Hand-over note: visit to a group of stroke rehabilitation clinics

They want a soft pneumatic glove for the left hand that closes and opens a patient's fingers and thumb in grasp exercises. The clinics run the gloves all day and pay for repairs, so one worn finger must not scrap a glove. They want to change it on site with one screwdriver in 15 minutes.

**Quantity and price:** about 200 a year, each ordered to a hand size. Mid-priced: cost matters, but less than fit.

**Reference hand:** fingers 17 to 22 mm thick, finger roots 21 to 23 mm apart, index knuckle to middle joint about 50 mm, back of the hand arched to a radius of about 80 mm. The palm and finger pads stay free to feel objects.

**What it must do**
- Bend index, middle and ring finger by at least 100 degrees in all, little finger and thumb by at least 80, also when all close together.
- Close within 3 seconds, and open a relaxed or mildly stiff hand again.
- Hold a full 330 ml bottle, 0.35 kg.
- About 1,000 closings a day.
- Let go if its air connection is pulled out.

**On the hand:** 150 g, and no more than 40 mm above the back of the hand, so that a sleeve passes.

**What it connects to:** the clinics keep their desktop control boxes. A box has five separately valved ports, works at 300 kPa and can reach 320. Its latching, keyed socket takes five 3 mm nozzles in a row at 4.4 mm pitch. The Hall sensors in their exercise board must find the worn hand.

**Surroundings:** indoors, on bare skin, wiped with disinfectant between sessions. Skin-contact materials to ISO 10993.

**Our side:** we are a small brace workshop. We can pay for a few small moulds if every glove shares them, but not for a tool per hand size. Two people do the bench work.

**Design reasoning**

**What a bottle asks of a finger**

Shared by five digits, 0.35 kg is 0.7 N each. If the bottle lies across all five curled digits, that load acts at most 102 mm from the root, so a digit needs no more than 0.07 N m at full bend. A bottle held upright is harder. At a friction of 0.5 the thumb must oppose four fingers with 3.4 N, and 76 mm from its root that is 0.26 N m. Two more cases count: a blocked digit at 320 kPa, and an unworn glove that is switched on with no finger to stop it.

**A tube that curls instead of swelling**

A plain silicone tube fails first. Shore A 30 silicone has a modulus near 1 MPa, and a chamber 12.4 mm wide in a 1.4 mm wall sees 0.32 x 6.2 / 1.4 = 1.4 MPa of hoop stress, so it balloons. Holding the stretch to 20% would take a wall of at least 10 mm, and the fingers are 21 mm apart. Thread wound round the tube would work, but its pitch and tension would depend on who winds it. Closed rings at 4.3 mm pitch are also fitted by hand, but they come alike from one small mould and sit in moulded grooves.

The rings are PA6-GF30. Each flank carries 0.32 x 15.2 x 4.3 / 2 = 10.5 N, about 4 MPa of direct pull. Bending in the crown is higher, an estimated 23 MPa that is still to be tested.

A stainless spring strip, 12 x 0.2 mm, lies in the floor of the silicone. It cannot stretch, so pressure lengthens only the top and the digit curls. The wearer's own joints are the pivots, so no hinge has to be aligned with them. The box has five ports, so each digit has one chamber, and its two segments share the bend by their ring counts: 72 and 48 degrees on the index finger. Their middles lie 51 mm apart, over the knuckle and the middle joint.

**What is left at full bend**

The chamber is 122 mm2 with its centre 6 mm above the strip, so 300 kPa gives 0.3 x 122 x 6 = 220 N mm. The little finger bends tightest, 6.4 degrees a ring. There the strip takes back 190,000 x 0.008 x 0.026 = 40 N mm and the silicone an estimated 90. That leaves 0.09 N m for the 0.07 needed.

This sum is cautious. Soft silicone passes pressure on to the rings, so the air acts on nearly the whole 183 mm2 bore: 0.3 x 183 x 6 = 0.33 N m. I rate a digit at 0.17 N m fully curled, and at 0.35 straight and blocked at 320 kPa. Both are to be tested.

Crown and sides are 1.4 mm under the rings. The crown is furthest from the strip and resists bending most, so extra thickness there costs torque.

Strip and silicone also open the hand. A 0.3 mm strip would open it harder, but it would take about 135 of the 220 N mm. At 0.2 mm the strip sees 190,000 x 0.1 / 38 = 500 MPa in bending, a third of its 1,500 MPa tensile strength; its life at 1,000 closings a day is to be tested.

For the unworn glove, lips on the bars under the strip leave gaps of 0.24 mm. At 1.7 mm below the strip these close at 8 degrees a ring, beyond the working bend. Strip and silicone then take back about 160 N mm, so at 320 kPa the lips meet with about (350 - 160) / 1.7 = 110 N. Lips and clip glue are still to be tested for that.

**Five digits side by side**

A digit is 18 mm wide over its rings. The two PC-ABS clips that take the finger straps are about 23 mm over their ears, more than the finger roots allow. They clear each other because the fingers fan out from -8 to +13.5 degrees. Rolling each finger the opposite way makes the fingers close side by side toward the thumb.

**Holding and sealing the root**

Air pushes nose and root apart with 0.32 x 183 = 59 N. The strip carries this, by its bond to the silicone, a hook in the solid silicone nose and one screw through its tail. That screw alone could not hold a blocked digit well: over half its 4.6 mm boss it would pull 350 / 2.3 = 152 N. So each root slides into a closed socket, which takes the moment as about 350 / 9 = 39 N on roof and floor.

A PA6 plug squeezes the 1.6 mm silicone neck against a PA6-GF30 collar, by 0.3 mm along its length and 0.5 at a crest. It goes in wet with silicone sealant.

**A brace for each hand size**

A moulded brace would need a tool per size. Brace, cover and lower shell are sintered in PA12, which also forms the five closed sockets in one piece with the skin. The skin is 1 mm and the lower shell 0.9 to save mass. A closed box beam carries the thumb's socket out from the rim. Valves on the hand would add mass and wiring that the control box makes needless.

Closed-cell foam, 2 mm thick, lies between shell and hand, and 1 mm foam under each digit. Loop tape with sewn hook ends holds it all: 35 mm wide at the wrist, 15 at the palm, 10 on the fingers. Wrist and palm straps pass through slots in the cover.

**Air in, and out**

Five 3 x 2 mm polyurethane tubes run from the root barbs through a silicone strain relief at the wrist to one keyed plug, printed in tough resin. Pulling the plug opens all five chambers. The five hold about 56 cm3 and their 1.2 m tubes another 19, so filling them to 300 kPa in 3 s takes at least 75 x 3 = 225 cm3 of free air, 4.5 l/min, through barbs of 1 mm bore.

A 10 x 3 mm magnet in the lower shell marks the hand for the exercise board.

**Small moulds, shared**

One ring tool makes 18,000 rings a year, and clip, plug and collar have a tool each. The silicone is compression moulded over the strip in two shots that cure as one body. Two outer and four knuckle lengths cover all five digits of the reference hand. A mould for each would bring the total to ten, and a hand that no pairing of them fits would need another. So there is one knuckle and one outer mould, lengthened by inserts one ring long, 4.3 mm. The inserts' joints lie between the rings' grooves, and their flash is trimmed before the rings go on. Strips, foam and strain relief are laser-cut, so their lengths cost no tooling.

**Building it, and changing a finger**

The body is sucked flat, and clips, rings and collar are threaded over its open root, the tip clip first. Then come plug, foam pad and finger straps. The cover is screwed to the brace from inside. The digits slide in from the front, and each gets its screw from below. Strain relief, tubes and air plug follow, then the lower shell with magnet and liner, and last the thumb's liner and the hand straps.

To change a finger, four screws reached through holes in the liner free the lower shell. One more frees the digit, which comes out forward once its tube is off. All 12 screws are alike. A new digit brings a fresh thread in its plug, but the lower shell's screws reuse theirs in the brace, which will wear. Those four bosses, 4.6 mm wide, must be widened to take threaded metal inserts, with machine screws for the same screwdriver.

**Against the brief**

- Bend: met by calculation for a digit alone, 120 and 90 degrees; not shown for all together. When all fingers curl together, neighbouring ears first touch at about nine tenths, which is 108 and 81. The little finger has almost no margin there and the others 8%, which tolerances and the tape round the ears can use up. That clearance must be worked out, the ears slimmed if it falls short, and the case tested.
- Bottle: to be tested lying, missed upright. Lying across all five digits and shared evenly, it takes 0.07 of the 0.09 N m. Upright, the thumb needs 0.26 N m: more than the cautious 0.22 even when straight, and by the higher sum within reach only while it is little bent. Every digit needs a deeper bore, its depth to be worked out for 0.26 N m at the thumb's bend round a bottle; this costs mass, height and filling time, and the higher thrust and torque on rings, lips, clip glue, sockets and root screws must be worked out anew.
- Closing in 3 s: to be tested with the box; I estimate 2 s.
- Opening: to be tested for a relaxed hand, missed for a stiff one. The return moment is about 0.13 N m fully curled but falls to nothing when straight, so a stiff hand stays partly closed. The strips must be pre-bent backward to pull even when straight; how far is to be worked out, as it costs closing torque, which the deeper bore must make good, adds to the strip's 500 MPa and must not force a relaxed finger past straight.
- 1,000 closings a day: to be tested, above all on the strip's bond and hook in the nose.
- Letting go: met; the plug vents every digit.
- Mass: missed. I estimate 167 g against 150, of which the digits are about 95. The deeper bore adds more, and I know no cheap cure: what mass would the clinics accept?
- Height: met as drawn, about 33 mm at the cover and 36 at the tip of the straight ring finger. The deeper bore must keep within the 4 mm left there.
- Hand fit: met as drawn, with finger roots 21 to 23 mm apart, 51 mm between the index joints and an arch of 80 mm radius. On a 22 mm finger the shortest straps still lap by about 15 mm. With studs, a snug fit on fingers of 17 to 22 mm is to be tested.
- Free palm and finger pads: partly missed. A 15 mm strap crosses the palm, and 10 mm ones cross the digits, two on each finger and one on the thumb. Digits and brace are held by these: would the clinics accept them?
- Box socket: met for the five 3 mm nozzles at 4.4 mm pitch; the fit of key and latch is to be tested.
- Exercise board: to be tested, since the magnet lies on the back of the hand and must be sensed through it.
- Wiping: to be tested for the painted shells, the bare sintered lower shell, the gaps between the rings, and the PC-ABS clips, which some disinfectants crack under load and which would then need another plastic; missed for the straps. Tape soaks up fluid, and the finger straps are sewn on. All straps must become TPU-coated tape, closed by studs and welded instead of sewn; it adjusts only in steps, and the studs must keep clear of finger pads and neighbouring digits.
- ISO 10993: to be tested.
- Finger change: one screwdriver, met; 15 minutes, to be tested.
- Moulds: met with six small ones. Four injection moulds and two silicone moulds with inserts serve every hand size; the inserts' joints leave flash to trim. Threading 90 rings a glove is the largest bench job; whether two people manage 200 gloves a year is to be timed.
- Price: not costed; to be worked out before release.

**Grip, opening, straps and shell screws still to be changed**

None of this is in the model that follows. Deeper bore, pre-bent strips, coated straps, threaded inserts, the ears' clearance and the costing hold up its release, and so do the clinics' answers on mass and on the straps over palm and pads.

design.py (build123d, millimetres) builds the pieces and their assembly, and ends with product, the parts list, where each made piece names the folder of its shop programs. Its other words: bodies: what moves as one, the first standing still; joins: how the copies of a body hold; joints: a tree, each at 0 in the pose drawn; followers: pushed along until they touch; order: each copy with the way it comes from, and how far; show: about six seconds of the product at work; stands: false if it is held, hung or bolted down; limbs: a latch, tab or flap that bends as part of its piece; yearly: how many are made in a year; spec: the ratings, loads, sizes and flows of such a product; drives: what moves each axis; tools: tool points with their payload. Part 1 of 2:

FILE: design.py
"""A left-hand soft pneumatic rehabilitation glove with five ring-reinforced actuators."""
import functools
import itertools
import math

from build123d import *


# The hand: x toward the fingertips, y toward the little finger, z out of the back of the hand.
LIFT = 94.5  # the origin above the thumb's tip

# ---- Actuator: x along it from the brace, z = 0 in the middle of the return strip
WIDTH = 18  # over the feet of the rings
PITCH = 4.3
HOOP_L, HOOP_T, HOOP_CROWN, HOOP_EDGE = 2.4, 1.1, 1.3, 0.5  # a ring's length on the crown, its thickness at flanks and crown, and the radius of its edges
BORE_EDGE, GROOVE_EDGE = 0.35, 0.2  # the chamfers in the bores of rings and clips, where the silicone bulges over them, and in the rings' grooves
FOOT_L, FOOT_TOP, FOOT_EDGE, FOOT_CORNER = 3.2, 2.2, 0.3, 0.7
FLARE = (1.7, 7.8)  # between these heights its flanks widen to the feet
BAR_T, BAR_L = 1.6, 2  # the bar of a ring or clip under the strip, and the length to which a ring's narrows
STOP_ANGLE, STOP_W, STOP_H = 8, 6, 0.8  # the curl stop: lips on the bars meet when a ring has turned so far against the next
RING_GATE_Y = 6.5  # gated here, a ring's weld line falls where crown meets shoulder, which doesn't bend
BODY_W, BODY_TOP, BODY_R, BODY_FOOT_R = 15.2, 12.6, 4.5, 1.5  # the silicone in the grooves, where the rings sit
LAND, SIDE_LAND = 0.6, 0.3  # the silicone between the rings stands out so far
CROWN_WALL, SIDE_WALL, FLOOR_WALL, CHAMBER_R = 1.4, 1.4, 0.9, (3, 0.8)  # Shore A 30; crown and sides are just thick enough not to balloon between the rings, and the strip backs the floor
NOSE_L, NOSE_PROUD = 4, 0.9
NOSE_ROWS = [(0, 0, 0), (0.35, 0.6, 0.4), (0.7, 2.2, 1.6), (1, 5.4, 4.2)]  # along it, and how far its sides and top draw in
CHAMBER_END = 1.2  # the chamber ends so far inside the tip clip, so that the nose can't balloon
END_CROWN, END_TAPER_L, END_TAPER_IN = 2.2, 2.5, 2  # under that clip the crown thickens and the chamber's end tapers, so that thick walls tie the nose to clip and strip
LAP_L, LAP_LOW = 5, 2  # the lap on which the two shots of a body cure together
STRIP_W, STRIP_T, STRIP_BEND, STRIP_R = 12, 0.2, 1.2, 2.5  # EN 1.4310 +C1500
HOOK_AHEAD, HOOK_TOP, HOOK_R = 0.5, 2.5, 1  # the strip's end is turned up inside the solid nose, so far ahead of the tip clip; it is low, so that the nose has little lever on its bend
PAD_W, PAD_T, PAD_R = 13, 1, 2
FLOOR = STRIP_T / 2
RING_LOW = -FLOOR - BAR_T
RING_TOP = BODY_TOP + HOOP_CROWN
PAD_LOW = RING_LOW - PAD_T
STOP_L = PITCH + RING_LOW * math.tan(math.radians(STOP_ANGLE))
CLIP_L, CLIP_R, CLIP_EDGE = 8, 5.6, 0.4
EAR_L, EAR_T, EAR_DROP = 15, 1.9, 60
EAR_ROOT = (8.4, -2.2)
EAR_BARS, EAR_SLOT = (1.4, 1.7), (11, 2)
EAR_NECK = [(6.6, -1.1), (7.9, -3.1), (9.4, -2.9), (9.2, -1.6), (8.4, 1.5)]
DRAFT, SEAL_DRAFT = 1, 0.6

# ---- Root of an actuator
NECK_FROM = -9
NECK_W, NECK_TOP, NECK_R, NECK_FOOT_R, NECK_WALL, NECK_TAPER_L = 14.4, 11.3, 4.2, 1, 1.6, 2.5
COLLAR_W, COLLAR_TOP, COLLAR_R, COLLAR_FOOT_R, COLLAR_EDGE, COLLAR_PRESS = 16.8, 12.7, 5.9, 1.5, 0.3, 0.05  # it shuts the whole neck in, and the plug squeezes the wall against it
COLLAR_GATE_Z = 4  # gated low on one side, its weld line falls on the far shoulder, which bends least
FLANGE_W, FLANGE_T, FLANGE_TOP, FLANGE_R, FLANGE_FOOT_R = 16.4, 1.2, 12.4, 5.3, 1.5
SQUEEZE, CREST_SQUEEZE, CREST_L = 0.18, 0.3, 1  # shares of the neck's wall, along the spigot and at its crest, which seals in the collar's middle
SPIGOT_L, SPIGOT_WALL, PLUG_FILLET = 7.5, 1, 0.3
PORT_Z = 7
BARB_D, BARB_CREST_D, BARB_TIP_D, BARB_L, BARB_CONE_L, BARB_BORE = 2.2, 2.5, 1.9, 5.5, 2.5, 1  # for polyurethane tube 3 x 2
ANCHOR_X, ANCHOR_BOSS_D, ANCHOR_HOLE, ANCHOR_DEEP = -12.8, 4.8, 2.4, 5.4  # one screw clamps plug and strip's tail to the socket's floor
STRIP_TAIL = -17
FLANGE_X = NECK_FROM - FLANGE_T
BARB_X = ANCHOR_X - ANCHOR_BOSS_D / 2
CREST_X = (NECK_FROM - CREST_L) / 2

# ---- Digits: root (x, y, z), roll, pitch and fan, rings over knuckle and middle joint, the whole bend.
# The rolls undo the fans, so that the fingers close side by side toward the thumb: fully curled, index to little span 68, against 65 at the roots.
# A finger that curls alone passes its neighbours; curling together, their ears first touch at nine tenths of the bend
DIGITS = {
    "index": ((2.2, -36, -15.7), (1.5, -2.5, -8), (12, 8), 120),
    "middle": ((-0.2, -13.1, -11.3), (-4, -1.5, 1), (13, 8), 120),
    "ring": ((-3.6, 7.8, -13.6), (-6.5, -8.5, 7), (12, 8), 120),
    "little": ((-8.8, 29, -20.2), (-13, -1, 13.5), (9, 5), 90),
    "thumb": ((-16.1, -70.1, -45.8), (76, 26, -2.5), (10, 5), 90),
}
FINGERS = ["index", "middle", "ring", "little"]

# ---- Brace: its skin as rows of (y, z) from the little finger's side to the thumb wing
BRACE_WALL = 1
BRACE_ROWS = {
    6: [(43, -36), (41, -18), (36, -8), (24, -2.5), (8, 1.5), (-12, 3), (-32, 1), (-47, -4), (-59, -12), (-70, -20), (-79, -27), (-84, -38), (-85, -52), (-82, -67)],
    -20: [(42, -36), (40, -18), (35, -8), (24, -2.5), (8, 1.5), (-12, 3), (-32, 0), (-47, -5.5), (-58, -13), (-69, -20), (-79, -26), (-85, -38), (-85.5, -52), (-82, -66)],
    -46: [(38, -36), (35, -20), (30, -10), (21, -3.5), (7, 1), (-10, 2), (-28, 0), (-42, -6), (-53, -15), (-63, -22), (-74, -27), (-81, -38), (-82, -52), (-79, -66)],
    -72: [(35, -36), (32, -21), (27, -12), (18, -5), (6, -0.5), (-8, 0.5), (-23, -1.5), (-36, -7), (-46, -16), (-54, -26), (-64, -33), (-73, -42), (-75, -54), (-72, -67)],
    -98: [(33, -36), (30, -22), (25, -13), (17, -7), (6, -3), (-6, -2), (-19, -4), (-31, -9), (-40, -18), (-47, -28), (-56, -37), (-65, -45), (-68, -56), (-66, -68)],
    -124: [(32, -38), (28, -25), (23, -17), (15, -11), (5, -7), (-5, -6), (-16, -8), (-27, -13), (-35, -21), (-41, -31), (-50, -40), (-59, -48), (-63, -58), (-62, -69)],
}
KNUCKLE_EDGE = [(0, -42), (-0.3, -32), (-1.2, -20), (-2.8, -8), (-5.2, 3), (-7.5, 13), (-10, 23), (-13, 33), (-19, 46)]  # x, y
WRIST_EDGE = [(-96, 40), (-106, 28), (-113, 15), (-116.5, 0), (-116.5, -12), (-114.3, -24)]
WING_TILT = 60  # the wing's edge is drawn square to this slope, as x and the way down it
WING_EDGE = [(1, -15), (-0.3, -26), (-1.8, -35), (-4.5, -45), (-7.8, -52), (-10.5, -57.5), (-12.7, -63), (-14.3, -70), (-15.5, -79), (-18, -87), (-24, -92), (-35, -93), (-44, -90),
             (-49, -84), (-52, -77), (-54, -69), (-56.5, -61), (-59, -54.5), (-62.3, -50), (-67, -47.5), (-75, -45.7), (-90, -43.3), (-104, -38.3), (-109.3, -33.3), (-112.5, -27), (-115, -20), (-118, -13)]
SCALLOPS = [(-1, -23.5, 2.3, 7), (-4.7, 0.5, 2.4, -7), (-9, 19, -0.6, -15)]  # where each meets the knuckle edge, and the skin's slope there
SCALLOP_L, SCALLOP_W, SCALLOP_DEEP, SCALLOP_R, SCALLOP_BLEND = 7.5, 11, 3.2, 5, 1.5
BULKHEAD_T, BULKHEAD_LIFT = 10.4, 9  # behind its front lip it ends so far above the hand
# Each root sits in a closed socket, which takes its moment between roof and floor
SOCKET_PLAY, SOCKET_WALL, SOCKET_RIM, SOCKET_LOW = (0.3, 0.2), 1.4, 1.6, -3.4  # play at each side and under the roof; the side walls, the rear wall and the underside
SOCKET_DOOR_TOP, SOCKET_DOOR_R, SOCKET_RAMP = 10, 4, (3.5, 0.6)  # the barb's way through the rear wall, and the lead-in of floor and sides
GATE_RELIEF = (2, 0.3)  # a groove in each side wall clears the mark of the collar's gate: its width and depth
SOCKET_FILLS = [(-13, -4, -4.5, -1.8, -14.5), (-9.5, 0, -46, -44, -18.5)]  # where two walls all but meet, they are joined: x and y from and to, and the lowest z
INDEX_CHEEK_Z = -7  # below this the index's socket keeps its length, where the wing's edge draws back
RIM_T, RIB_T, CORNER_R = 1, 1.2, 3
SKIRT_EDGE = [(-11.5, -30), (-16.5, -35), (-25, -37), (-46, -35), (-72, -32.4), (-94, -30.8), (-103, -28.3), (-108, -22)]  # x, z of the edge on the little finger's side
WING_BOX_X, WING_BOX_FLOOR, WING_BOX_SLOPE = (-32.6, -14.2), (-46, -17), 25  # the box beam under the wing; its floor's y, z at the rim
PROPS, PROP_D = [(-78.5, -18), (-78.5, 14), (-45.5, 13)], 2.5  # posts that back the lower shell
BRACE_WINDOWS = [(-57.5, -8, 31, 38), (-93, -4, 20, 28)]  # x, y, length and width

# ---- Underside
PALM_R, PALM_Y, PALM_TOP = 80, -12, -18.5  # the arch that lies on the back of the hand
SHELL_T, SHELL_GAP, PLAY = 0.9, 0.1, 0.3
SHELL_EDGE = [(2, -46), (-58, -47), (-92, -38), (-113, -20), (-113, 12), (-92, 42), (2, 42)]
SHELL_CORNER = (-22.5, 31.7)  # the centre of its front corner on the little finger's side
LIP_W, LIP_END = 26, -122
LINER_T, LINER_R, LINER_HOLE = 2, 8, 6
LINER_EDGE = [(-3, -34), (-62, -34), (-108, -13), (-108, 30), (-90, 41), (-17, 49)]  # x, and round the arch
SADDLE_X, SADDLE_R = (STRIP_TAIL, -0.5), 4  # the floor of the thumb's socket rides on the thumb's base
MAGNET_D, MAGNET_T, MAGNET_AT = 10, 3, (-33, -21)
TUBE_D, TUBE_BORE, TUBE_PITCH, TUBE_END = 3, 2, 4.4, -131
EXIT = (-109, -5, -14.2)
COMB_T, COMB_H, COMB_HOLE = 3, 6.4, 2.6  # Shore A 60; each hole holds its tube with about 7 N
TUBE_WAYS = {
    "thumb": [(-48, -65, -28.5), (-62, -44, -17.8), (-82, -21, -12.3)],
    "index": [(-40, -29.5, -10), (-72, -14, -11.5)],
    "middle": [(-55, -8.5, -9.5)],
    "ring": [(-60, 2.5, -11.2)],
    "little": [(-62, 14, -14)],
}

# ---- The five-way plug at the control box's end of the tubes
AIR_PLUG_L, AIR_PLUG_H, AIR_PLUG_EDGE = 8.5, 5.4, 0.3
TUBE_SEAT_L, BOND_GAP = 6, 0.05  # each tube is bonded into its seat
NOZZLE_D, NOZZLE_BORE, NOZZLE_L = 3, 1.2, 4.5  # the box's socket seals round these
KEY_W, KEY_H, KEY_L = 2, 1.6, 5  # one rib, over the thumb's port, lets it in one way only
CATCH_L, CATCH_H, CATCH_W = 2, 1, 10  # a ramp above and below, behind which the socket's latch drops

# ---- Thread-forming screws 2.2 x 6.5 for plastics
SCREW_D, SCREW_L, SCREW_HEAD = 2.2, 6.5, (4.2, 1.8)
PILOT_D, PILOT_DEEP, CLEAR_D, RECESS_D = 1.7, 6, 2.6, 4.8
BOSS_D, CUP_D, CUP_H, GRIP = 4.6, 7.2, 3.8, 1.4
SHELL_SCREWS = [(-32, -40), (-50, 27), (-89, -26.5), (-92, 17)]
COVER_SCREWS = [(-36, -15, 3), (-36, 6, 3), (-78, -2, 1)]

# ---- Cover: rows of x, the crease on the thumb's side (y, z), the other crease (y, z) and the crown between them
COVER_WALL, COVER_RIM, COVER_EDGE_R = 1, 2.2, 1.2
COVER_BAR, COVER_BAR_AT = 3.2, (-108, -15, 14, 40)  # it is thicker along the far slots: x and y from and to
COVER_SLOPES = (26, 34)
COVER_ROWS = [(-8, -38, 2, 24, -2, 3.5), (-18, -29, 7, 20, 4, 2.5), (-28, -22, 11, 13, 10, 1.2), (-38, -20, 11.5, 12, 11, 0.8), (-48, -18, 11, 11, 10.5, 0.8), (-58, -16, 10.5, 10, 10, 0.8),
              (-68, -14, 9.8, 10, 9.2, 0.8), (-78, -12, 9, 9, 8.4, 0.8), (-88, -11, 7.8, 8, 7.4, 0.8), (-98, -10, 6.2, 8, 5.8, 0.8), (-108, -10, 3, 8, 2.5, 0.8), (-118, -11, -3.5, 8, -4, 0.8)]
COVER_EDGE = [(-12.2, -29), (-13.4, -35.3), (-18.5, -40.5), (-29, -44.7), (-37.5, -47.3), (-42, -47), (-45.5, -44.6), (-49, -40.3), (-53, -36.4), (-58, -33.5), (-66, -31.3), (-87, -28.7),
              (-101, -26.8), (-107, -24), (-110.5, -15), (-112, -2), (-110.5, 10), (-106.5, 17.5), (-99, 20.9), (-76, 23.8), (-58, 26.1), (-42.5, 28.3), (-27, 30.7), (-22.3, 30.4), (-19.7, 27),
              (-18, 19.5), (-15.8, 8.8), (-14, -1.5), (-12.5, -16)]
COVER_SLOTS = [((-24.5, -33.9), (-39.6, -40.1), 5.6), ((-68.5, -23.6), (-103, -19.2), 3.8), ((-28, 25.8), (-46.5, 22.6), 3), ((-66.5, 18.7), (-102, 14.5), 3)]  # ends and width; the first is wider, for a flat strap that lies aslant in it
COVER_HOLLOW = [(-15, -31), (-22.5, 22), (-109, 9), (-109, -15), (-66, -20), (-42, -35)]
COVER_OPEN = [(-104, -60), (-15, -60), (-23, 45), (-104, 45)]  # here it stands clear of the brace, for the straps

# ---- Straps
# Each is soft tape with loops on both faces, and has hook tape sewn on where it folds back
TAPE_T, HOOK_T = 1, 0.5
FINGER_TAPE_W, FINGER_D, FINGERTIP_D = 10, 19, 17  # as drawn, the hook end laps by 30; round a finger 5 thicker it still laps by 15
SEAM_TO, LAP_TO, PULL_L = 45, 25, 4  # degrees below the finger's middle at which the seams and the hook end stop, and the length to pull it by
EAR_WRAP_R, LAP_GAP = 1.3, 0.05
PALM_TAPE_W, WRIST_TAPE_W, TAB_RUN = 15, 35, 11  # a hook tab runs on so far beyond its bend
# Each strap is straight, and is drawn as it is worn: where its first end lies and how it is turned, then its bends (see tape_frames) and its last flat
WRIST_START = (-87, -55, -40), (93, -2, 94.5)
WRIST_RUN = WRIST_TAPE_W, TAPE_T, [
    (4, -44.5, 22, -8), (20.5, -25, 12.5, -3.5), (8, -180, 1.6, 0), (9.5, 20, 11, 0.5), (17, 53.5, 21, 8.5), (5, 73, 20, 0), (18, 18, 40, 5),
    (21, 79.5, 22, -4), (10, 38, 20, -5.5), (11, 30.5, 5, -2.5), (6.5, -184, 2, 0), (3, -27.5, 3.5, 2.5), (17.5, -37, 21.5, 5.5)], 8.5
PALM_START = (1, -64.5, -23), (90.5, 43, 107.5)
PALM_RUN = PALM_TAPE_W, TAPE_T, [
    (5.5, -67, 7.5, -2.5), (29, -10.5, 14, 26.5), (6.5, -183, 1.9, 0), (10, 9, 12, -30.5), (24, 73.5, 7, 2.5), (12, 55.5, 10.5, -33), (15, 31, 19.5, 13),
    (40, 25.5, 31, 4), (18, 75.5, 15, -2.5), (11.5, 23, 12, 16), (9, 32.5, 4.5, 24), (8, -184.5, 2, 0), (3.5, -30.5, 8, -26.5), (15, -21.5, 10.5, -14.5)], 6


# ======================================================================== helpers
def place(digit):
    root, (roll, pitch, fan), _, _ = DIGITS[digit]
    return Pos(*root) * Rot(0, 0, fan) * Rot(0, pitch, 0) * Rot(roll, 0, 0)


def across(x):
    return Plane.YZ.offset(x)


def arch(x, width, low, top, shoulder, foot=0, draft=0):
    """A flat-floored section with round shoulders, across the actuator at x. With draft it is widest at the port's height."""
    with BuildSketch(across(x)) as section:
        half = [(width / 2 - abs(z - PORT_Z) * math.tan(math.radians(draft)), z) for z in ((low, PORT_Z, top) if draft else (low, top))]
        Polygon(*half, *((-y, z) for y, z in half[::-1]), align=None)
        fillet(section.vertices().group_by(Axis.Y)[-1], shoulder)
        if foot:
            fillet(section.vertices().group_by(Axis.Y)[0], foot)
    return section.sketch


def body_section(x, grow=0):
    """The bore of a ring or clip, or that grown by so much all round."""
    return arch(x, BODY_W + 2 * grow, -FLOOR - grow, BODY_TOP + grow, BODY_R + grow, BODY_FOOT_R + grow)


def land_section(x):
    return arch(x, BODY_W + 2 * SIDE_LAND, -FLOOR - LAND, BODY_TOP + LAND, BODY_R + LAND, BODY_FOOT_R + LAND)


def chamber_section(x, inset=0, crown=CROWN_WALL):
    return arch(x, BODY_W - 2 * (SIDE_WALL + inset), FLOOR + FLOOR_WALL + inset, BODY_TOP - crown - inset, CHAMBER_R[0] - inset, CHAMBER_R[1])


def neck_section(x, press=0):
    """The collar's bore, or that grown at its sides and crown."""
    return arch(x, NECK_W + 2 * press, -FLOOR, NECK_TOP + press, NECK_R + press, NECK_FOOT_R)


def neck_bore(x, squeeze=0, inset=0, draft=0):
    """The chamber's mouth, widened by a share of the wall, or drawn in all round."""
    wall = (1 - squeeze) * NECK_WALL + inset
    return arch(x, NECK_W - 2 * wall, FLOOR + wall, NECK_TOP - wall, NECK_R - wall, max(CHAMBER_R[1] - inset, 0.4), draft)


def clip_centres(rings):
    first = rings[0] * PITCH + CLIP_L / 2
    return first, first + CLIP_L + rings[1] * PITCH


def row_of_rings(count, start):
    return [start + (i + 0.5) * PITCH for i in range(count)]


def ring_centres(rings):
    return row_of_rings(rings[0], 0) + row_of_rings(rings[1], clip_centres(rings)[0] + CLIP_L / 2)


def nose_x(rings):
    """From the brace to the front of the tip clip."""
    return clip_centres(rings)[1] + CLIP_L / 2


def hinges(rings):
    """The middle of each segment, where it lies over the wearer's joint."""
    return rings[0] // 2 * PITCH, clip_centres(rings)[0] + CLIP_L / 2 + rings[1] // 2 * PITCH


def ranges(digit):
    """One pressure bends both segments alike, so each takes its rings' share of the whole bend."""
    *_, rings, whole = DIGITS[digit]
    return [round(whole * count / sum(rings)) for count in rings]


def block(x0, x1, y0, y1, z0, z1):
    return Solid.make_box(x1 - x0, y1 - y0, z1 - z0, Plane((x0, y0, z0)))


def post(x, y, z0, z1, d):
    return Solid.make_cylinder(d / 2, z1 - z0, Plane((x, y, z0)))


# ======================================================================== actuators
def rims(band, bore):
    """The edges round both ends of a band, in its bore or outside."""
    walls = [face for face in band.faces() if abs(face.normal_at().X) < 0.1 and (face.normal_at().dot(Vector(0, 0, PORT_Z) - face.position_at(0.5, 0.5)) > 0) == bore]
    return [edge for face in walls for edge in face.edges() if abs(edge.tangent_at().X) < 0.5 and abs(edge.center().X) > HOOP_L / 4]


def upper_rims(band):
    """The outer rims but for the lowest, which stay square for the curl stop."""
    return [edge for edge in rims(band, bore=False) if edge.center().Z > RING_LOW + 0.1]


def hoop(bore_edge):
    """A ring without its feet, its lips and its round edges."""
    with BuildPart() as band:
        extrude(arch(0, BODY_W + 2 * HOOP_T, RING_LOW, RING_TOP, BODY_R + HOOP_CROWN), amount=FOOT_L, both=True)
        chamfer(band.edges().filter_by(Axis.X).group_by(Axis.Z)[0], FOOT_CORNER)
        extrude(body_section(0), amount=FOOT_L, both=True, mode=Mode.SUBTRACT)
        with BuildSketch(Plane.XZ):
            half = [(BAR_L / 2, RING_LOW), (FOOT_L / 2, RING_LOW + FOOT_CORNER + STOP_H / 2), (FOOT_L / 2, FLARE[0]), (HOOP_L / 2, FLARE[1]), (HOOP_L / 2, RING_TOP + 1)]
            Polygon(*half, *((-x, z) for x, z in half[::-1]), align=None)
        extrude(amount=WIDTH, both=True, mode=Mode.INTERSECT)
        chamfer(rims(band, bore=True), bore_edge)
    return band.part


@functools.cache
def make_ring():
    with BuildPart() as ring:
        add(hoop(BORE_EDGE))
        fillet(rims(ring, bore=False), HOOP_EDGE)
        for side in (-1, 1):
            with BuildSketch(Plane.XZ.offset(side * (BODY_W / 2 + SIDE_LAND))):
                with Locations((0, RING_LOW + FOOT_CORNER + 0.1)):
                    RectangleRounded(FOOT_L + 0.1, FOOT_TOP - RING_LOW - FOOT_CORNER, FOOT_EDGE, align=(Align.CENTER, Align.MIN))
            extrude(amount=side * ((WIDTH - BODY_W) / 2 - SIDE_LAND))
        with Locations((0, 0, RING_LOW + STOP_H / 2)):  # the lips of the curl stop
            Box(STOP_L, STOP_W, STOP_H)
    return ring.part


def strip_outline(end):
    with BuildSketch() as outline:
        with Locations((STRIP_TAIL, 0)):
            Rectangle(end - STRIP_TAIL, STRIP_W, align=(Align.MIN, Align.CENTER))
        fillet(outline.vertices().group_by(Axis.X)[0], 2 * STRIP_R)
        with Locations((ANCHOR_X, 0)):
            Circle(ANCHOR_HOLE / 2, mode=Mode.SUBTRACT)
    return outline.sketch


def hooked_strip(nose):
    hook = nose + HOOK_AHEAD
    heel = hook - STRIP_BEND
    with BuildPart() as leaf:
        extrude(Pos(0, 0, -FLOOR) * strip_outline(heel), amount=STRIP_T)
        with BuildSketch(across(heel)):
            Rectangle(STRIP_W, STRIP_T)
        revolve(axis=Axis((heel, 0, FLOOR + STRIP_BEND), (0, -1, 0)), revolution_arc=90)
        extrude(arch(hook, STRIP_W, FLOOR + STRIP_BEND, HOOK_TOP, HOOK_R), amount=STRIP_T)
    return leaf.part


@functools.cache
def make_return_strip(rings):
    return hooked_strip(nose_x(rings))


def knuckle_chamber(rings, beyond=0):  # it narrows into the neck, where the plug seals
    rows = [neck_bore(NECK_FROM), neck_bore(0), chamber_section(NECK_TAPER_L), chamber_section(rings * PITCH + CLIP_L + beyond)]
    return loft(rows, ruled=True, mode=Mode.PRIVATE)


def outer_chamber(rings, start):
    clip = rings * PITCH + CLIP_L / 2
    end = clip + CLIP_L - CHAMBER_END
    with BuildPart() as room:
        extrude(chamber_section(start), amount=clip - start)
        loft([chamber_section(clip), chamber_section(end - END_TAPER_L, crown=END_CROWN), chamber_section(end, END_TAPER_IN, END_CROWN)], ruled=True)
    return room.part


def lap(middle):
    """The outer half of crown and sides under the middle clip, where the second shot lies over the first"""
    with BuildPart() as sleeve:
        extrude(arch(middle - LAP_L / 2, BODY_W + 2 * SIDE_LAND, LAP_LOW, BODY_TOP + LAND, BODY_R + LAND), amount=LAP_L)
        extrude(arch(middle, BODY_W - SIDE_WALL, 0, BODY_TOP - CROWN_WALL / 2, BODY_R - SIDE_WALL / 2), amount=LAP_L, both=True, mode=Mode.SUBTRACT)
    return sleeve.part


@functools.cache
def make_knuckle_segment(rings):
    middle = rings * PITCH + CLIP_L / 2
    with BuildPart() as segment:
        extrude(land_section(0), amount=middle - LAP_L / 2)
        extrude(neck_section(NECK_FROM, COLLAR_PRESS), amount=-NECK_FROM)
        add(lap(middle))
        with Locations([(x, 0) for x in row_of_rings(rings, 0)]):
            add(ring_groove(), mode=Mode.SUBTRACT)
        add(clip_groove(middle - CLIP_L / 2), mode=Mode.SUBTRACT)
        add([knuckle_chamber(rings), block(STRIP_TAIL, middle, -STRIP_W / 2, STRIP_W / 2, -FLOOR, FLOOR)], mode=Mode.SUBTRACT)
    return segment.part


@functools.cache
def make_outer_segment(rings):
    """Its origin lies in the middle clip."""
    nose = rings * PITCH + 1.5 * CLIP_L
    with BuildPart() as segment:
        extrude(land_section(-LAP_L / 2), amount=nose + LAP_L / 2)
        loft([arch(nose + NOSE_L * x, BODY_W + 2 * (NOSE_PROUD - side), RING_LOW + side / 6, BODY_TOP + NOSE_PROUD - top, BODY_R + NOSE_PROUD - side / 1.5, BODY_FOOT_R) for x, side, top in NOSE_ROWS])
        with Locations([(x, 0) for x in row_of_rings(rings, CLIP_L / 2)]):
            add(ring_groove(), mode=Mode.SUBTRACT)
        add([clip_groove(-CLIP_L / 2), clip_groove(nose - CLIP_L)], mode=Mode.SUBTRACT)
        add(lap(0), mode=Mode.SUBTRACT)
        add([outer_chamber(rings, -LAP_L), hooked_strip(nose)], mode=Mode.SUBTRACT)
    return segment.part


@functools.cache
def ring_groove():
    """Under the strip its corners are square."""
    with BuildPart() as groove:
        add(hoop(GROOVE_EDGE))
        add(block(-FOOT_L / 2, FOOT_L / 2, -WIDTH / 2, WIDTH / 2, RING_LOW, -FLOOR))
    return groove.part


def clip_groove(x):
    with BuildPart() as groove:
        extrude(body_section(x, 2 * LAND), amount=CLIP_L)
        extrude(body_section(x), amount=CLIP_L, mode=Mode.SUBTRACT)
    return groove.part


def ear_plane(side):
    """The middle plane of a clip's ear: x along the finger, y down the ear."""
    down = Vector(0, side * math.cos(math.radians(EAR_DROP)), -math.sin(math.radians(EAR_DROP)))
    return Plane((0, side * EAR_ROOT[0], EAR_ROOT[1]), (1, 0, 0), Vector(1, 0, 0).cross(down))


def ear_slot(side):
    """Its outline on the clip's middle plane: the slot runs level, as its slide draws."""
    middle = ear_plane(side).from_local_coords((0, EAR_BARS[0] + EAR_SLOT[1] / 2))
    with BuildSketch(Plane.XZ) as slot:
        with Locations((0, middle.Z)):
            RectangleRounded(EAR_SLOT[0], EAR_SLOT[1] * math.sin(math.radians(EAR_DROP)), 0.4)
    return slot.sketch


@functools.cache
def make_clip():
    ear_w = sum(EAR_BARS) + EAR_SLOT[1]
    with BuildPart() as clip:
        extrude(arch(0, BODY_W + 2 * HOOP_T + 0.2, RING_LOW, RING_TOP + 0.1, CLIP_R), amount=CLIP_L / 2, both=True, taper=DRAFT / 2)
        extrude(body_section(0), amount=CLIP_L / 2, both=True, taper=-DRAFT / 2, mode=Mode.SUBTRACT)
        chamfer(rims(clip, bore=True), BORE_EDGE)
        fillet(upper_rims(clip), CLIP_EDGE)
        for side in (-1, 1):
            with BuildSketch(Plane.YZ):
                with Locations(Pos(side * EAR_ROOT[0], EAR_ROOT[1]) * Rot(0, 0, -side * EAR_DROP) * Pos(side * ear_w / 2, 0)):
                    RectangleRounded(ear_w, EAR_T, 0.4)
            extrude(amount=EAR_L / 2, both=True, taper=DRAFT / 2)
            with BuildSketch(Plane.YZ):  # the neck between band and ear
                Polygon(*[(side * y, z) for y, z in EAR_NECK][::side], align=None)
            extrude(amount=CLIP_L / 2 - CLIP_EDGE, both=True, taper=DRAFT)
            extrude(ear_slot(side), amount=WIDTH, dir=(0, side, 0), mode=Mode.SUBTRACT)
    return clip.part


def pad_outline(rings):
    return RectangleRounded(nose_x(rings) + 1, PAD_W, PAD_R, align=(Align.MIN, Align.CENTER), mode=Mode.PRIVATE)


@functools.cache
def make_pad(rings):  # self-adhesive foam between the skin and the bars of all rings and clips
    outline = pad_outline(rings)
    with BuildPart() as pad:
        extrude(Pos(0, 0, PAD_LOW) * outline, amount=PAD_T)
    return pad.part


def barb_bore(beyond=0):
    """It widens a little toward the barb's end, for its core pin."""
    length = NECK_FROM - BARB_X + BARB_L + beyond
    return Solid.make_cone(BARB_BORE / 2, BARB_BORE / 2 + length * math.tan(math.radians(DRAFT / 2)), length, Plane((NECK_FROM, 0, PORT_Z), z_dir=(-1, 0, 0)))


def plug_bore():
    with BuildPart() as bore:
        loft([neck_bore(NECK_FROM - PLUG_FILLET, inset=SPIGOT_WALL), neck_bore(NECK_FROM + SPIGOT_L, inset=SPIGOT_WALL - 0.1)], ruled=True)
        fillet(bore.faces().sort_by(Axis.X)[0].edges(), PLUG_FILLET)
    return bore.part


@functools.cache
def make_root_plug():
    rows = ((NECK_FROM - 0.2, 2.5 * SQUEEZE), (NECK_FROM + PLUG_FILLET, SQUEEZE), (CREST_X - 0.4, SQUEEZE), (CREST_X, CREST_SQUEEZE), (CREST_X + CREST_L, CREST_SQUEEZE - 0.02), (NECK_FROM + SPIGOT_L, -0.05))
    with BuildPart() as plug:
        with BuildSketch(Plane.XY.offset(PORT_Z)):
            with Locations((FLANGE_X + FLANGE_T / 2, 0)):
                Rectangle(FLANGE_T, FLANGE_W)
        extrude(amount=PORT_Z, both=True, taper=DRAFT / 2)
        extrude(arch(FLANGE_X, FLANGE_W + 0.2, FLOOR, FLANGE_TOP, FLANGE_R, FLANGE_FOOT_R), amount=FLANGE_T, mode=Mode.INTERSECT)
        with BuildSketch(Plane.XY.offset(PORT_Z)):  # the screw's boss, and its web to the flange
            with Locations((ANCHOR_X, 0)):
                Circle(ANCHOR_BOSS_D / 2 - 0.1)
                Rectangle(FLANGE_X + FLANGE_T / 2 - ANCHOR_X, ANCHOR_BOSS_D - 0.2, align=(Align.MIN, Align.CENTER))
        extrude(amount=FLOOR - PORT_Z, taper=DRAFT / 2)
        loft([neck_bore(x, squeeze, draft=SEAL_DRAFT) for x, squeeze in rows], ruled=True)
        with BuildSketch(Plane.XZ) as barb:
            with Locations((BARB_X, PORT_Z)):
                root, crest = FLANGE_X - BARB_X + 0.2, BARB_CONE_L - BARB_L
                Polygon((root, 0), (root, TUBE_D / 2), (0, TUBE_D / 2), (0, BARB_D / 2), (crest, BARB_D / 2), (crest, BARB_CREST_D / 2), (-BARB_L, BARB_TIP_D / 2), (-BARB_L, 0), align=None)
            fillet(barb.vertices().sort_by_distance((BARB_X, PORT_Z + BARB_D / 2))[0], PLUG_FILLET)
        revolve(axis=Axis((0, 0, PORT_Z), (1, 0, 0)))
        add([plug_bore(), barb_bore(), post(ANCHOR_X, 0, FLOOR, FLOOR + ANCHOR_DEEP, PILOT_D)], mode=Mode.SUBTRACT)
    return plug.part


@functools.cache
def make_collar():  # alike at both ends; its origin lies in its middle
    with BuildPart() as collar:
        extrude(arch(0, COLLAR_W, RING_LOW, COLLAR_TOP, COLLAR_R, COLLAR_FOOT_R), amount=-NECK_FROM / 2, both=True, taper=DRAFT / 2)
        extrude(neck_section(0), amount=-NECK_FROM / 2, both=True, taper=-DRAFT / 2, mode=Mode.SUBTRACT)
        chamfer(rims(collar, bore=True), COLLAR_EDGE)
        chamfer(rims(collar, bore=False), COLLAR_EDGE)
        with Locations((0, 0, RING_LOW + 0.05 + STOP_H / 2)):  # its lips, for the curl stop
            Box(-NECK_FROM, STOP_W, STOP_H)
    return collar.part


# ======================================================================== brace
@functools.cache
def skin(inset=0):
    """All that lies under the brace's skin, inset below it."""
    wires = []
    for x, row in BRACE_ROWS.items():
        row = [Vector(x, y, z) for y, z in row]
        ways = [(row[min(i + 1, len(row) - 1)] - p).normalized() + (p - row[max(i - 1, 0)]).normalized() if 0 < i < len(row) - 1 else row[min(i + 1, len(row) - 1)] - row[max(i - 1, 0)] for i, p in enumerate(row)]
        points = [p + Vector(0, -w.Z, w.Y).normalized() * inset for p, w in zip(row, ways)]
        floor = [Vector(x, p.Y, -80 - inset) for p in (points[-1], points[0])]
        wires.append(Wire([Edge.make_spline(points, parameters=list(range(len(points)))), *Wire.make_polygon([points[-1], *floor, points[0]], close=False).edges()]))
    return Solid.make_loft(wires)


def palm(grow=0):
    """The arch of the back of the hand."""
    return Solid.make_cylinder(PALM_R + grow, 150, Plane((-135, PALM_Y, PALM_TOP - PALM_R), z_dir=(1, 0, 0)))


def palm_z(y, grow=0):
    return PALM_TOP - PALM_R + math.sqrt((PALM_R + grow) ** 2 - (y - PALM_Y) ** 2)


@functools.cache
def brace_plan():
    with BuildPart() as plan:
        with BuildSketch():
            with BuildLine():
                Spline(KNUCKLE_EDGE)
                Line(KNUCKLE_EDGE[-1], WRIST_EDGE[0])
                Spline(WRIST_EDGE)
                Polyline(WRIST_EDGE[-1], (-104, -95), (KNUCKLE_EDGE[0][0], -95), KNUCKLE_EDGE[0])
            make_face()
        extrude(amount=75, both=True)
    return plan.part


@functools.cache
def wing_plan():
    with BuildPart() as plan:
        with BuildSketch(Plane.XY.rotated((WING_TILT, 0, 0))):
            with BuildLine():
                Spline(WING_EDGE)
                Polyline(WING_EDGE[-1], (WING_EDGE[-1][0], 60), (WING_EDGE[0][0], 60), WING_EDGE[0])
            make_face()
        extrude(amount=80, both=True)
    return plan.part


def knuckle_band(front, back, y0, y1):
    """What lies between two distances behind the knuckle edge."""
    with BuildPart() as band:
        with BuildSketch():
            with BuildLine():
                rows = [[(x - by, y) for x, y in [(0, -52), *KNUCKLE_EDGE]] for by in (front, back)]
                for row in rows:
                    Spline(row)
                for k in (0, -1):
                    Line(rows[0][k], rows[1][k])
            make_face()
        extrude(amount=45, both=True)
        add(block(-50, 20, y0, y1, -44, 44), mode=Mode.INTERSECT)
    return band.part


def shell_plan(inset=0):
    with BuildPart() as plan:
        with BuildSketch() as outline:
            Polygon(*SHELL_EDGE[::-1], align=None)
            fillet([v for v in outline.vertices() if v.X < 0], 14)
            if inset:
                offset(amount=-inset)
        extrude(amount=40, both=True)
    return plan.part


def front_corner(radius, back=0):
    """What rounds the underside's front corner, beside the web of the thumb."""
    x, y = KNUCKLE_EDGE[0][0] - back - radius, SHELL_EDGE[0][1] + radius
    return block(x, x + 10, y - 10, y, -40, 10) - post(x, y, -40, 10, 2 * radius)


def wing_box(wall=0):
    """A beam from the rim to the thumb's socket, with the skin for its top."""
    return Pos(0, *WING_BOX_FLOOR) * Rot(WING_BOX_SLOPE, 0, 0) * block(WING_BOX_X[0] + wall, WING_BOX_X[1] - wall, -45, 15, wall, 20)


@functools.cache
def socket_walls():
    """A socket before it is hollowed, up to the skin, and the tongue behind it that the root is screwed to."""
    half = COLLAR_W / 2 + SOCKET_PLAY[0] + SOCKET_WALL
    with BuildPart() as walls:
        add(block(FLANGE_X - SOCKET_RIM, SADDLE_X[1], -half, half, SOCKET_LOW, 25))
        chamfer(walls.edges().filter_by(Axis.X).group_by(Axis.Z)[0], SOCKET_WALL)
        add(post(ANCHOR_X, 0, SOCKET_LOW, -FLOOR, 2 * (ANCHOR_X - STRIP_TAIL)))
    return walls.part


@functools.cache
def root_room():
    """The root slides in from the front until its flange meets the rear wall. The collar lies on the floor, and the strip's tail on the step behind it."""
    side, roof = SOCKET_PLAY
    width, top, shoulder = COLLAR_W + 2 * side, COLLAR_TOP + roof, COLLAR_R + side
    with BuildPart() as room:
        rows = ((FLANGE_X, 0), (-SOCKET_RAMP[0], 0), (SOCKET_RAMP[0], 2 * SOCKET_RAMP[1]))
        loft([arch(x, width + flare, RING_LOW - flare, top, shoulder, COLLAR_FOOT_R - side) for x, flare in rows], ruled=True)
        add(block(STRIP_TAIL, NECK_FROM - PLAY, -WIDTH, WIDTH, SOCKET_LOW, -FLOOR), mode=Mode.SUBTRACT)
        with BuildSketch(across((NECK_FROM - GATE_RELIEF[0]) / 2)):
            with Locations((0, COLLAR_GATE_Z)):
                Rectangle(width + 2 * GATE_RELIEF[1], GATE_RELIEF[0])
        extrude(amount=-NECK_FROM)
        extrude(arch(NECK_FROM, STRIP_W + 2 * side, -FLOOR, SOCKET_DOOR_TOP, SOCKET_DOOR_R), amount=STRIP_TAIL - NECK_FROM - PLAY)
        for hollow in cup(ANCHOR_X, 0, -FLOOR, 3):
            add(hollow)
    return room.part


def scallop(x, y, z, slope):
    """A round-bottomed vee between two roots, which runs out toward the wrist."""
    def vee(ahead, low):
        with BuildSketch(across(ahead)) as section:
            rise = 2 * SCALLOP_DEEP
            Polygon((0, low), (SCALLOP_W, low + rise), (-SCALLOP_W, low + rise), align=None)
            fillet(section.vertices().sort_by(Axis.Y)[0], SCALLOP_R)
        return section.sketch

    return Pos(x, y, z) * Rot(slope, 0, 0) * loft([vee(SCALLOP_L / 2, -1.7 * SCALLOP_DEEP), vee(-1.5 * SCALLOP_L, 0.3 * SCALLOP_DEEP)], ruled=True, mode=Mode.PRIVATE)


def cup(x, y, seat, deep=12):
    """The recess and the hole of a screw that is driven from below."""
    return [post(x, y, seat - GRIP - deep, seat - GRIP, RECESS_D), post(x, y, seat - GRIP - deep, seat + 1, CLEAR_D)]


def shell_seat(y):
    return palm_z(y) + CUP_H


def comb_room(x, length, grow):
    """The strain relief's outline, open downward."""
    half = 2 * TUBE_PITCH + COMB_H / 2 + grow
    return extrude(Pos(0, EXIT[1], EXIT[2]) * arch(x, 2 * half, -12, COMB_H / 2 + grow, COMB_H / 2 + grow), amount=length, mode=Mode.PRIVATE)


def tube_path(digit):  # the 1.2 m between the wrist and the air plug are left out
    at, row = place(digit), list(TUBE_WAYS).index(digit) - 2
    start, leave = ((at * Pos(x, 0, PORT_Z)).position for x in (BARB_X - PLUG_FILLET, BARB_X - BARB_L - 0.5))
    enter, end = (Vector(x, EXIT[1] + row * TUBE_PITCH, EXIT[2]) for x in (EXIT[0] + 5, TUBE_END))
    curve = Edge.make_spline([leave, *map(Vector, TUBE_WAYS[digit]), enter], [(leave - start).normalized(), Vector(-1, 0, 0)])
    return Wire([Edge.make_line(start, leave), curve, Edge.make_line(enter, end)])

@functools.cache
def make_brace():
    with BuildPart() as inside:  # walls, sockets and bosses under the skin
        add(shell_plan())
        add(shell_plan(RIM_T), mode=Mode.SUBTRACT)
        add(block(-14, 10, -44, 60, -45, 45), mode=Mode.SUBTRACT)
        x, y, _ = TUBE_WAYS["thumb"][1]
        add(block(x - 4, x + 10, y - 6, y + 2, -40, 0), mode=Mode.SUBTRACT)  # the thumb tube's doorway
        half = 2 * TUBE_PITCH + COMB_H / 2 + RIB_T
        add(block(SHELL_EDGE[3][0] + RIM_T / 2, EXIT[0] + COMB_T / 2 + RIB_T, EXIT[1] - half, EXIT[1] + half, -30, 10))  # the strain relief's seat runs back into the rim
        for x, y in PROPS:
            add(post(x, y, -30, 10, PROP_D))
        for thickness, lift in ((BULKHEAD_T, BULKHEAD_LIFT), (RIB_T, 0)):
            add(knuckle_band(-1, thickness, SHELL_EDGE[0][1], 45) - palm(lift))
        for digit in FINGERS:
            add(place(digit) * socket_walls())
        for fill in SOCKET_FILLS:
            add(block(*fill, 10))
        add([palm(SHELL_T + SHELL_GAP), front_corner(RIM_T)], mode=Mode.SUBTRACT)
        add(post(*MAGNET_AT, magnet_seat() + MAGNET_T + PLAY, 10, PROP_D))  # keeps the magnet in its pocket
        for x, y in SHELL_SCREWS:
            add(post(x, y, shell_seat(y), 10, BOSS_D))
        rim = SHELL_EDGE[0][1]
        add(wing_box() & block(-40, 0, -90, rim + 0.5, -50, 10))
        add(wing_box(RIM_T) & block(-40, 0, -90, rim + 1.5, -50, 10), mode=Mode.SUBTRACT)
        add(block(WING_BOX_X[0], WING_BOX_X[0] + RIB_T, rim, SHELL_SCREWS[0][1], WING_BOX_FLOOR[1], 10))  # its rear wall runs on as a rib
        add(block(WING_BOX_X[0], WING_BOX_X[0] + RIB_T, SHELL_SCREWS[0][1], MAGNET_AT[1], -6, 10))
        add(place("thumb") * (socket_walls() + extrude(saddle_outline(-FLOOR), amount=SOCKET_LOW + FLOOR, mode=Mode.PRIVATE)))
    with BuildPart() as brace:
        add(skin())
        add(brace_plan(), mode=Mode.INTERSECT)
        for dimple in (scallop(*row) for row in SCALLOPS):
            add(dimple, mode=Mode.SUBTRACT)
            back = brace.faces().filter_by(GeomType.BSPLINE).sort_by(SortBy.AREA)[-1]
            fillet([edge for edge in back.edges() if edge.center().X > -20 and dimple.distance_to(edge @ 0.5) < 0.01], SCALLOP_BLEND)
        add(skin(BRACE_WALL) - inside.part, mode=Mode.SUBTRACT)
        add(wing_plan() + block(-20, 5, SHELL_EDGE[0][1] - 1, 0, -40, INDEX_CHEEK_Z), mode=Mode.INTERSECT)
        with BuildSketch(Plane.XZ.offset(-27)):
            with BuildLine():
                Spline(SKIRT_EDGE)
                Polyline(SKIRT_EDGE[-1], (SKIRT_EDGE[-1][0], -80), (SKIRT_EDGE[0][0], -80), SKIRT_EDGE[0])
            make_face()
        extrude(amount=20, dir=(0, 1, 0), mode=Mode.SUBTRACT)
        for digit in DIGITS:
            add(place(digit) * root_room(), mode=Mode.SUBTRACT)
        for x, y, z in COVER_SCREWS:  # seats for the cover's posts
            add(post(x, y, z - 2 * GRIP, z, CUP_D))
            add([post(x, y, z - 8, z - GRIP, RECESS_D), post(x, y, z - 8, z, CLEAR_D)], mode=Mode.SUBTRACT)
        for x, y in SHELL_SCREWS:
            add(post(x, y, shell_seat(y), shell_seat(y) + PILOT_DEEP, PILOT_D), mode=Mode.SUBTRACT)
        add(comb_room(EXIT[0] - COMB_T / 2, COMB_T, 0), mode=Mode.SUBTRACT)
        add(comb_room(EXIT[0] - 5, 10, -1.2), mode=Mode.SUBTRACT)
        for x, y, length, width in BRACE_WINDOWS:  # under the cover
            with BuildSketch(Plane.XY.offset(-12)):
                with Locations((x, y)):
                    RectangleRounded(length, width, 5)
            extrude(amount=18, mode=Mode.SUBTRACT)
    return brace.part


def saddle_outline(z):
    with BuildSketch(Plane.XY.offset(z)) as outline:
        with Locations((sum(SADDLE_X) / 2, 0)):
            RectangleRounded(SADDLE_X[1] - SADDLE_X[0], COLLAR_W, SADDLE_R)
    return outline.sketch


@functools.cache
def make_saddle_liner():
    with BuildPart() as liner:
        extrude(saddle_outline(0), amount=LINER_T)
        with Locations((ANCHOR_X, 0)):
            Hole(SCREW_HEAD[0] / 2)
    return liner.part


def magnet_seat():
    return palm_z(MAGNET_AT[1] + MAGNET_D / 2, SHELL_T)


@functools.cache
def make_lower_shell():
    with BuildPart() as shell:
        add(shell_plan())
        add([knuckle_band(-20, PLAY, -60, 60), front_corner(CORNER_R, PLAY)], mode=Mode.SUBTRACT)
        add(skin(BRACE_WALL + PLAY), mode=Mode.INTERSECT)
        add(Pos(*SHELL_CORNER) * (block(0, 15, 0, 15, -45, 0) - post(0, 0, -45, 0, 6 * CORNER_R)), mode=Mode.SUBTRACT)
        with BuildSketch(Plane.XY.offset(-30)):  # the lip under the tubes
            with Locations((LIP_END + 10, EXIT[1])):
                RectangleRounded(20, LIP_W, 5)
        extrude(amount=25)
        add(palm(SHELL_T), mode=Mode.INTERSECT)
        for x, y in SHELL_SCREWS:
            add(post(x, y, -35, shell_seat(y), CUP_D))
        add(post(*MAGNET_AT, -25, magnet_seat() + MAGNET_T, MAGNET_D + 2.6))
        add(palm(), mode=Mode.SUBTRACT)
        add(post(*MAGNET_AT, magnet_seat(), 0, MAGNET_D + 0.3), mode=Mode.SUBTRACT)
        for x, y in SHELL_SCREWS:
            add(cup(x, y, shell_seat(y)), mode=Mode.SUBTRACT)
    return shell.part


def liner_holes():
    """Over the lower shell's screws: x, and round the arch."""
    middle = PALM_R - LINER_T / 2
    return [(x, middle * math.asin((y - PALM_Y) / middle)) for x, y in SHELL_SCREWS]


def liner_outline():
    with BuildSketch() as outline:
        Polygon(*LINER_EDGE[::-1], align=None)
        fillet(outline.vertices(), LINER_R)
    return outline.sketch


@functools.cache
def make_liner():  # its origin lies on the crown of the arch
    def spread(r):
        edges = [Edge.make_spline([Vector(p.X, r * math.tan(p.Y / (PALM_R - LINER_T / 2)), r - PALM_R) for p in e.positions([i / 6 for i in range(7)])], parameters=list(range(7)))
                 for e in liner_outline().wire().order_edges()]
        return Wire(edges)

    with BuildPart() as liner:
        add(Pos(0, -PALM_Y, -PALM_TOP) * (palm() - palm(-LINER_T)))
        add(Solid.make_loft([spread(0.7 * PALM_R), spread(1.1 * PALM_R)], ruled=True), mode=Mode.INTERSECT)
        for x, round_arch in liner_holes():
            add(Pos(x, 0, -PALM_R) * Rot(-math.degrees(round_arch / (PALM_R - LINER_T / 2)), 0, 0) * post(0, 0, PALM_R - 5, PALM_R + 1, LINER_HOLE), mode=Mode.SUBTRACT)
    return liner.part


@functools.cache
def make_strain_relief():
    with BuildPart() as comb:
        with BuildSketch():
            SlotCenterToCenter(4 * TUBE_PITCH, COMB_H)
            with GridLocations(TUBE_PITCH, 1, len(DIGITS), 1):
                Circle(COMB_HOLE / 2, mode=Mode.SUBTRACT)
        extrude(amount=COMB_T)
    return comb.part


@functools.cache
def make_air_plug():  # its origin lies at the middle tube's end, and +z points to the glove
    front, top = TUBE_SEAT_L - AIR_PLUG_L, AIR_PLUG_H / 2
    ports = [((i - 2) * TUBE_PITCH, 0) for i in range(len(DIGITS))]
    with BuildPart() as plug:
        with BuildSketch(Plane.XY.offset(front)):
            SlotCenterToCenter(ports[-1][0] - ports[0][0], AIR_PLUG_H)
        extrude(amount=AIR_PLUG_L)
        with BuildSketch(Plane.XY.offset(front)):
            with Locations(ports):
                Circle(NOZZLE_D / 2)
        extrude(amount=-NOZZLE_L)
        chamfer([edge for k in (0, -1) for edge in plug.edges().group_by(Axis.Z)[k]], AIR_PLUG_EDGE)
        with BuildSketch(Plane.YZ):  # the catches
            half = [(top, front), (top + CATCH_H, front + CATCH_L), (top + CATCH_H, front + CATCH_L + CATCH_H)]
            Polygon(*half, *((-y, z) for y, z in half[::-1]), align=None)
        extrude(amount=CATCH_W / 2, both=True)
        with Locations((ports[0][0] + KEY_W / 2, 0, front)):
            Box(KEY_W, top + KEY_H, KEY_L, align=(Align.CENTER, Align.MIN, Align.MIN))
        with Locations(Plane.XY.offset(TUBE_SEAT_L)):
            with Locations(ports):
                CounterSinkHole(TUBE_D / 2 + BOND_GAP, TUBE_D / 2 + BOND_GAP + 0.2, TUBE_SEAT_L)
                Hole(NOZZLE_BORE / 2)
    return plug.part


# ======================================================================== cover
@functools.cache
def roof(drop=0):
    """All that lies under the cover's face: two flanks and a crowned ridge, with soft creases."""
    wires = []
    for x, y0, z0, y1, z1, crown in COVER_ROWS:
        left, right = Vector(x, y0, z0 - drop), Vector(x, y1, z1 - drop)
        down = [Vector(0, side * math.cos(math.radians(a)), -math.sin(math.radians(a))) for side, a in zip((-1, 1), COVER_SLOPES)]
        ridge = [left + (right - left) * t + Vector(0, 0, 4.4 * crown * t * (1 - t)) for t in (0.17, 0.5, 0.83)]
        poles = [*(left + down[0] * s for s in (48, 22, 5)), left, *ridge, right, *(right + down[1] * s for s in (5, 16, 32))]
        floor = [Vector(x, p.Y, -45 - drop) for p in (poles[-1], poles[0])]
        face = Edge.make_bspline(poles, [0, 0, 0, *range(len(poles) - 2), *[len(poles) - 3] * 3], 3)
        wires.append(Wire([face, *Wire.make_polygon([poles[-1], *floor, poles[0]], close=False).edges()]))
    return Solid.make_loft(wires)


@functools.cache
def make_cover():
    posts = [post(x, y, z, 15, BOSS_D) for x, y, z in COVER_SCREWS]
    with BuildPart() as hollow:
        with BuildSketch(Plane.XY.offset(-14)) as outline:
            Polygon(*COVER_HOLLOW, align=None)
            fillet(outline.vertices(), 5)
        extrude(amount=30)
        add(roof(COVER_WALL), mode=Mode.INTERSECT)
        add(posts, mode=Mode.SUBTRACT)
    with BuildPart() as gap:
        with BuildSketch():
            Polygon(*COVER_OPEN, align=None)
        extrude(amount=20, both=True)
        add(posts, mode=Mode.SUBTRACT)
        add(roof(COVER_RIM), mode=Mode.INTERSECT)
        add(block(*COVER_BAR_AT, -20, 20) - roof(COVER_BAR), mode=Mode.SUBTRACT)
    with BuildPart() as cover:
        with BuildSketch(Plane.XY.offset(-14)):
            with BuildLine():
                Spline(COVER_EDGE, periodic=True)
            make_face()
        extrude(amount=30, dir=(0, 0, 1))
        for a, b, width in COVER_SLOTS:
            with BuildSketch(Plane.XY.offset(-15)):
                SlotCenterPoint((Vector(a) + Vector(b)) / 2, a, width)
            extrude(amount=32, mode=Mode.SUBTRACT)
        add(roof(), mode=Mode.INTERSECT)
        face = cover.faces().filter_by(GeomType.BSPLINE).sort_by(SortBy.AREA)[-1]
        fillet(face.outer_wire().edges(), COVER_EDGE_R)
        face = cover.faces().filter_by(GeomType.BSPLINE).sort_by(SortBy.AREA)[-1]
        fillet([e for slot in face.inner_wires() for e in slot.edges()], COVER_EDGE_R / 2)
        add(skin(-PLAY), mode=Mode.SUBTRACT)
        add(gap.part, mode=Mode.SUBTRACT)
        add(hollow.part, mode=Mode.SUBTRACT)
        for x, y, z in COVER_SCREWS:
            add(post(x, y, z, z + PILOT_DEEP, PILOT_D), mode=Mode.SUBTRACT)
    return cover.part


# ======================================================================== straps
def belt(wheels):
    """The run of a tape over wheels (y, z, radius to its middle; + turns left): for each span its heading and length."""
    spans = []
    for (y0, z0, r0), (y1, z1, r1) in zip(wheels, wheels[1:]):
        far = math.hypot(y1 - y0, z1 - z0)
        spans.append((math.atan2(z1 - z0, y1 - y0) - math.asin((r1 - r0) / far), math.sqrt(far**2 - (r1 - r0) ** 2)))
    return spans


def finger_wheels(finger_d):
    """The loop tape runs under the finger to the far ear, where it is sewn back on itself as an eye.
    The hook tape is sewn under its other end, goes up through the near ear, and folds back over all of it."""
    bar = ear_plane(1).from_local_coords((0, EAR_BARS[0] + EAR_SLOT[1] + EAR_BARS[1] / 2))
    r, centre = finger_d / 2, PAD_LOW - finger_d / 2

    def end(angle, radius, flat):
        at = Vector(radius, flat).rotate(Axis.Z, angle)
        return at.X, centre + at.Y, 0

    loop, eye = r + TAPE_T / 2, r - LAP_GAP - TAPE_T / 2
    seam, lap = r - LAP_GAP - HOOK_T / 2, r + TAPE_T + LAP_GAP + HOOK_T / 2
    return (
        [end(190, loop, -0.5), (0, centre, loop), (bar.Y, bar.Z, EAR_WRAP_R + TAPE_T / 2), (0, centre, -eye), end(-SEAM_TO, eye, -0.5)],
        [end(180 + SEAM_TO, seam, 0.5), (0, centre, -seam), (-bar.Y, bar.Z, EAR_WRAP_R + HOOK_T / 2), (0, centre, lap), end(-LAP_TO, lap, PULL_L)],
    )


def belt_bends(wheels, thickness):
    """The same run as a table of bends."""
    spans = belt(wheels)
    turns = [math.copysign((math.copysign(1, r) * (b - a)) % math.tau, r) for (a, _), (b, _), (_, _, r) in zip(spans, spans[1:], wheels[1:])]
    return [(flat, math.degrees(turn), abs(r) - thickness / 2, 0) for (_, flat), turn, (_, _, r) in zip(spans, turns, wheels[1:])], spans[-1][1]


def tape_frames(thickness, bends, last):
    """Tape along +X. Each bend: the flat before it, its angle (+ is up), its inner radius, and the skew of its line.
    Gives the frames along each bend, and the one at the end."""
    frame, frames = Location(), []
    for flat, angle, radius, skew in bends:
        reach = math.copysign(radius + thickness / 2, angle)
        line, lead, steps = Rot(0, 0, -skew) * Pos(0, 0, reach), reach * math.tan(math.radians(skew)), 12 if skew else 2
        frames.append([frame * Pos(flat, 0, 0) * line * Pos(0, lead * math.radians(a), 0) * Rot(0, -a, 0) * line.inverse() for a in (angle * i / steps for i in range(steps + 1))])
        frame = frames[-1][-1]
    return frames, frame * Pos(last, 0, 0)


def tape(width, thickness, bends, last):
    def section(frame, skew):
        return [(frame * Pos(y * width / 2 * math.tan(math.radians(skew)), y * width / 2, z * thickness / 2)).position for y, z in ((1, 1), (-1, 1), (-1, -1), (1, -1))]

    def straight(a, b):
        return [Face(Wire.make_polygon([a[i - 1], a[i], b[i], b[i - 1]])) for i in range(4)]

    here = section(Location(), 0)
    faces = [Face(Wire.make_polygon(here))]
    turns, tail = tape_frames(thickness, bends, last)
    for frames, (*_, skew) in zip(turns, bends):
        rows = [section(frame, skew) for frame in frames]
        rails = [Edge.make_spline(list(rail), parameters=list(range(len(rail)))) if skew else Edge.make_three_point_arc(*rail) for rail in zip(*rows)]
        faces += straight(here, rows[0]) + [Face.make_surface_from_curves(rails[i - 1], rails[i]) for i in range(4)]
        here = rows[-1]
    end = section(tail, 0)
    return Solid(Shell([*faces, *straight(here, end), Face(Wire.make_polygon(end))])).fix()


def finger_run(finger_d, hook):
    """Width, thickness, bends and last flat of a finger strap's loop tape or of its hook end."""
    thickness = HOOK_T if hook else TAPE_T
    return FINGER_TAPE_W, thickness, *belt_bends(finger_wheels(finger_d)[hook], thickness)


def tab_run(strap, end):
    """The same for a hook tab, which lies inside the first or last bend of the wrist or palm strap."""
    width, _, bends, last = strap
    flat, angle, radius, skew = bends[-end]
    return width, HOOK_T, [(last if end else flat, angle, radius - HOOK_T - LAP_GAP, skew)], TAB_RUN


@functools.cache
def make_finger_strap(finger_d, hook=False):
    with BuildPart() as strap:
        add(tape(*finger_run(finger_d, hook)))
    return strap.part


def make_hand_strap(run):
    with BuildPart() as strap:
        add(tape(*run))
    return strap.part


def strap_seat(digit, finger_d, hook=False):
    """Where a finger strap's first end lies on its clip. The hook ends face the thumb, and the thumb's faces them."""
    wheels = finger_wheels(finger_d)[hook]
    heading = belt(wheels)[0][0]
    return Rot(0, 0, 180 * (digit == "thumb")) * Location(Plane((0, *wheels[0][:2]), (0, math.cos(heading), math.sin(heading)), (0, -math.sin(heading), math.cos(heading))))


def tab_seat(strap, end):
    return (tape_frames(*strap[1:])[1] * Rot(0, 0, 180) if end else Location()) * Pos(0, 0, -(TAPE_T + HOOK_T) / 2 - LAP_GAP)
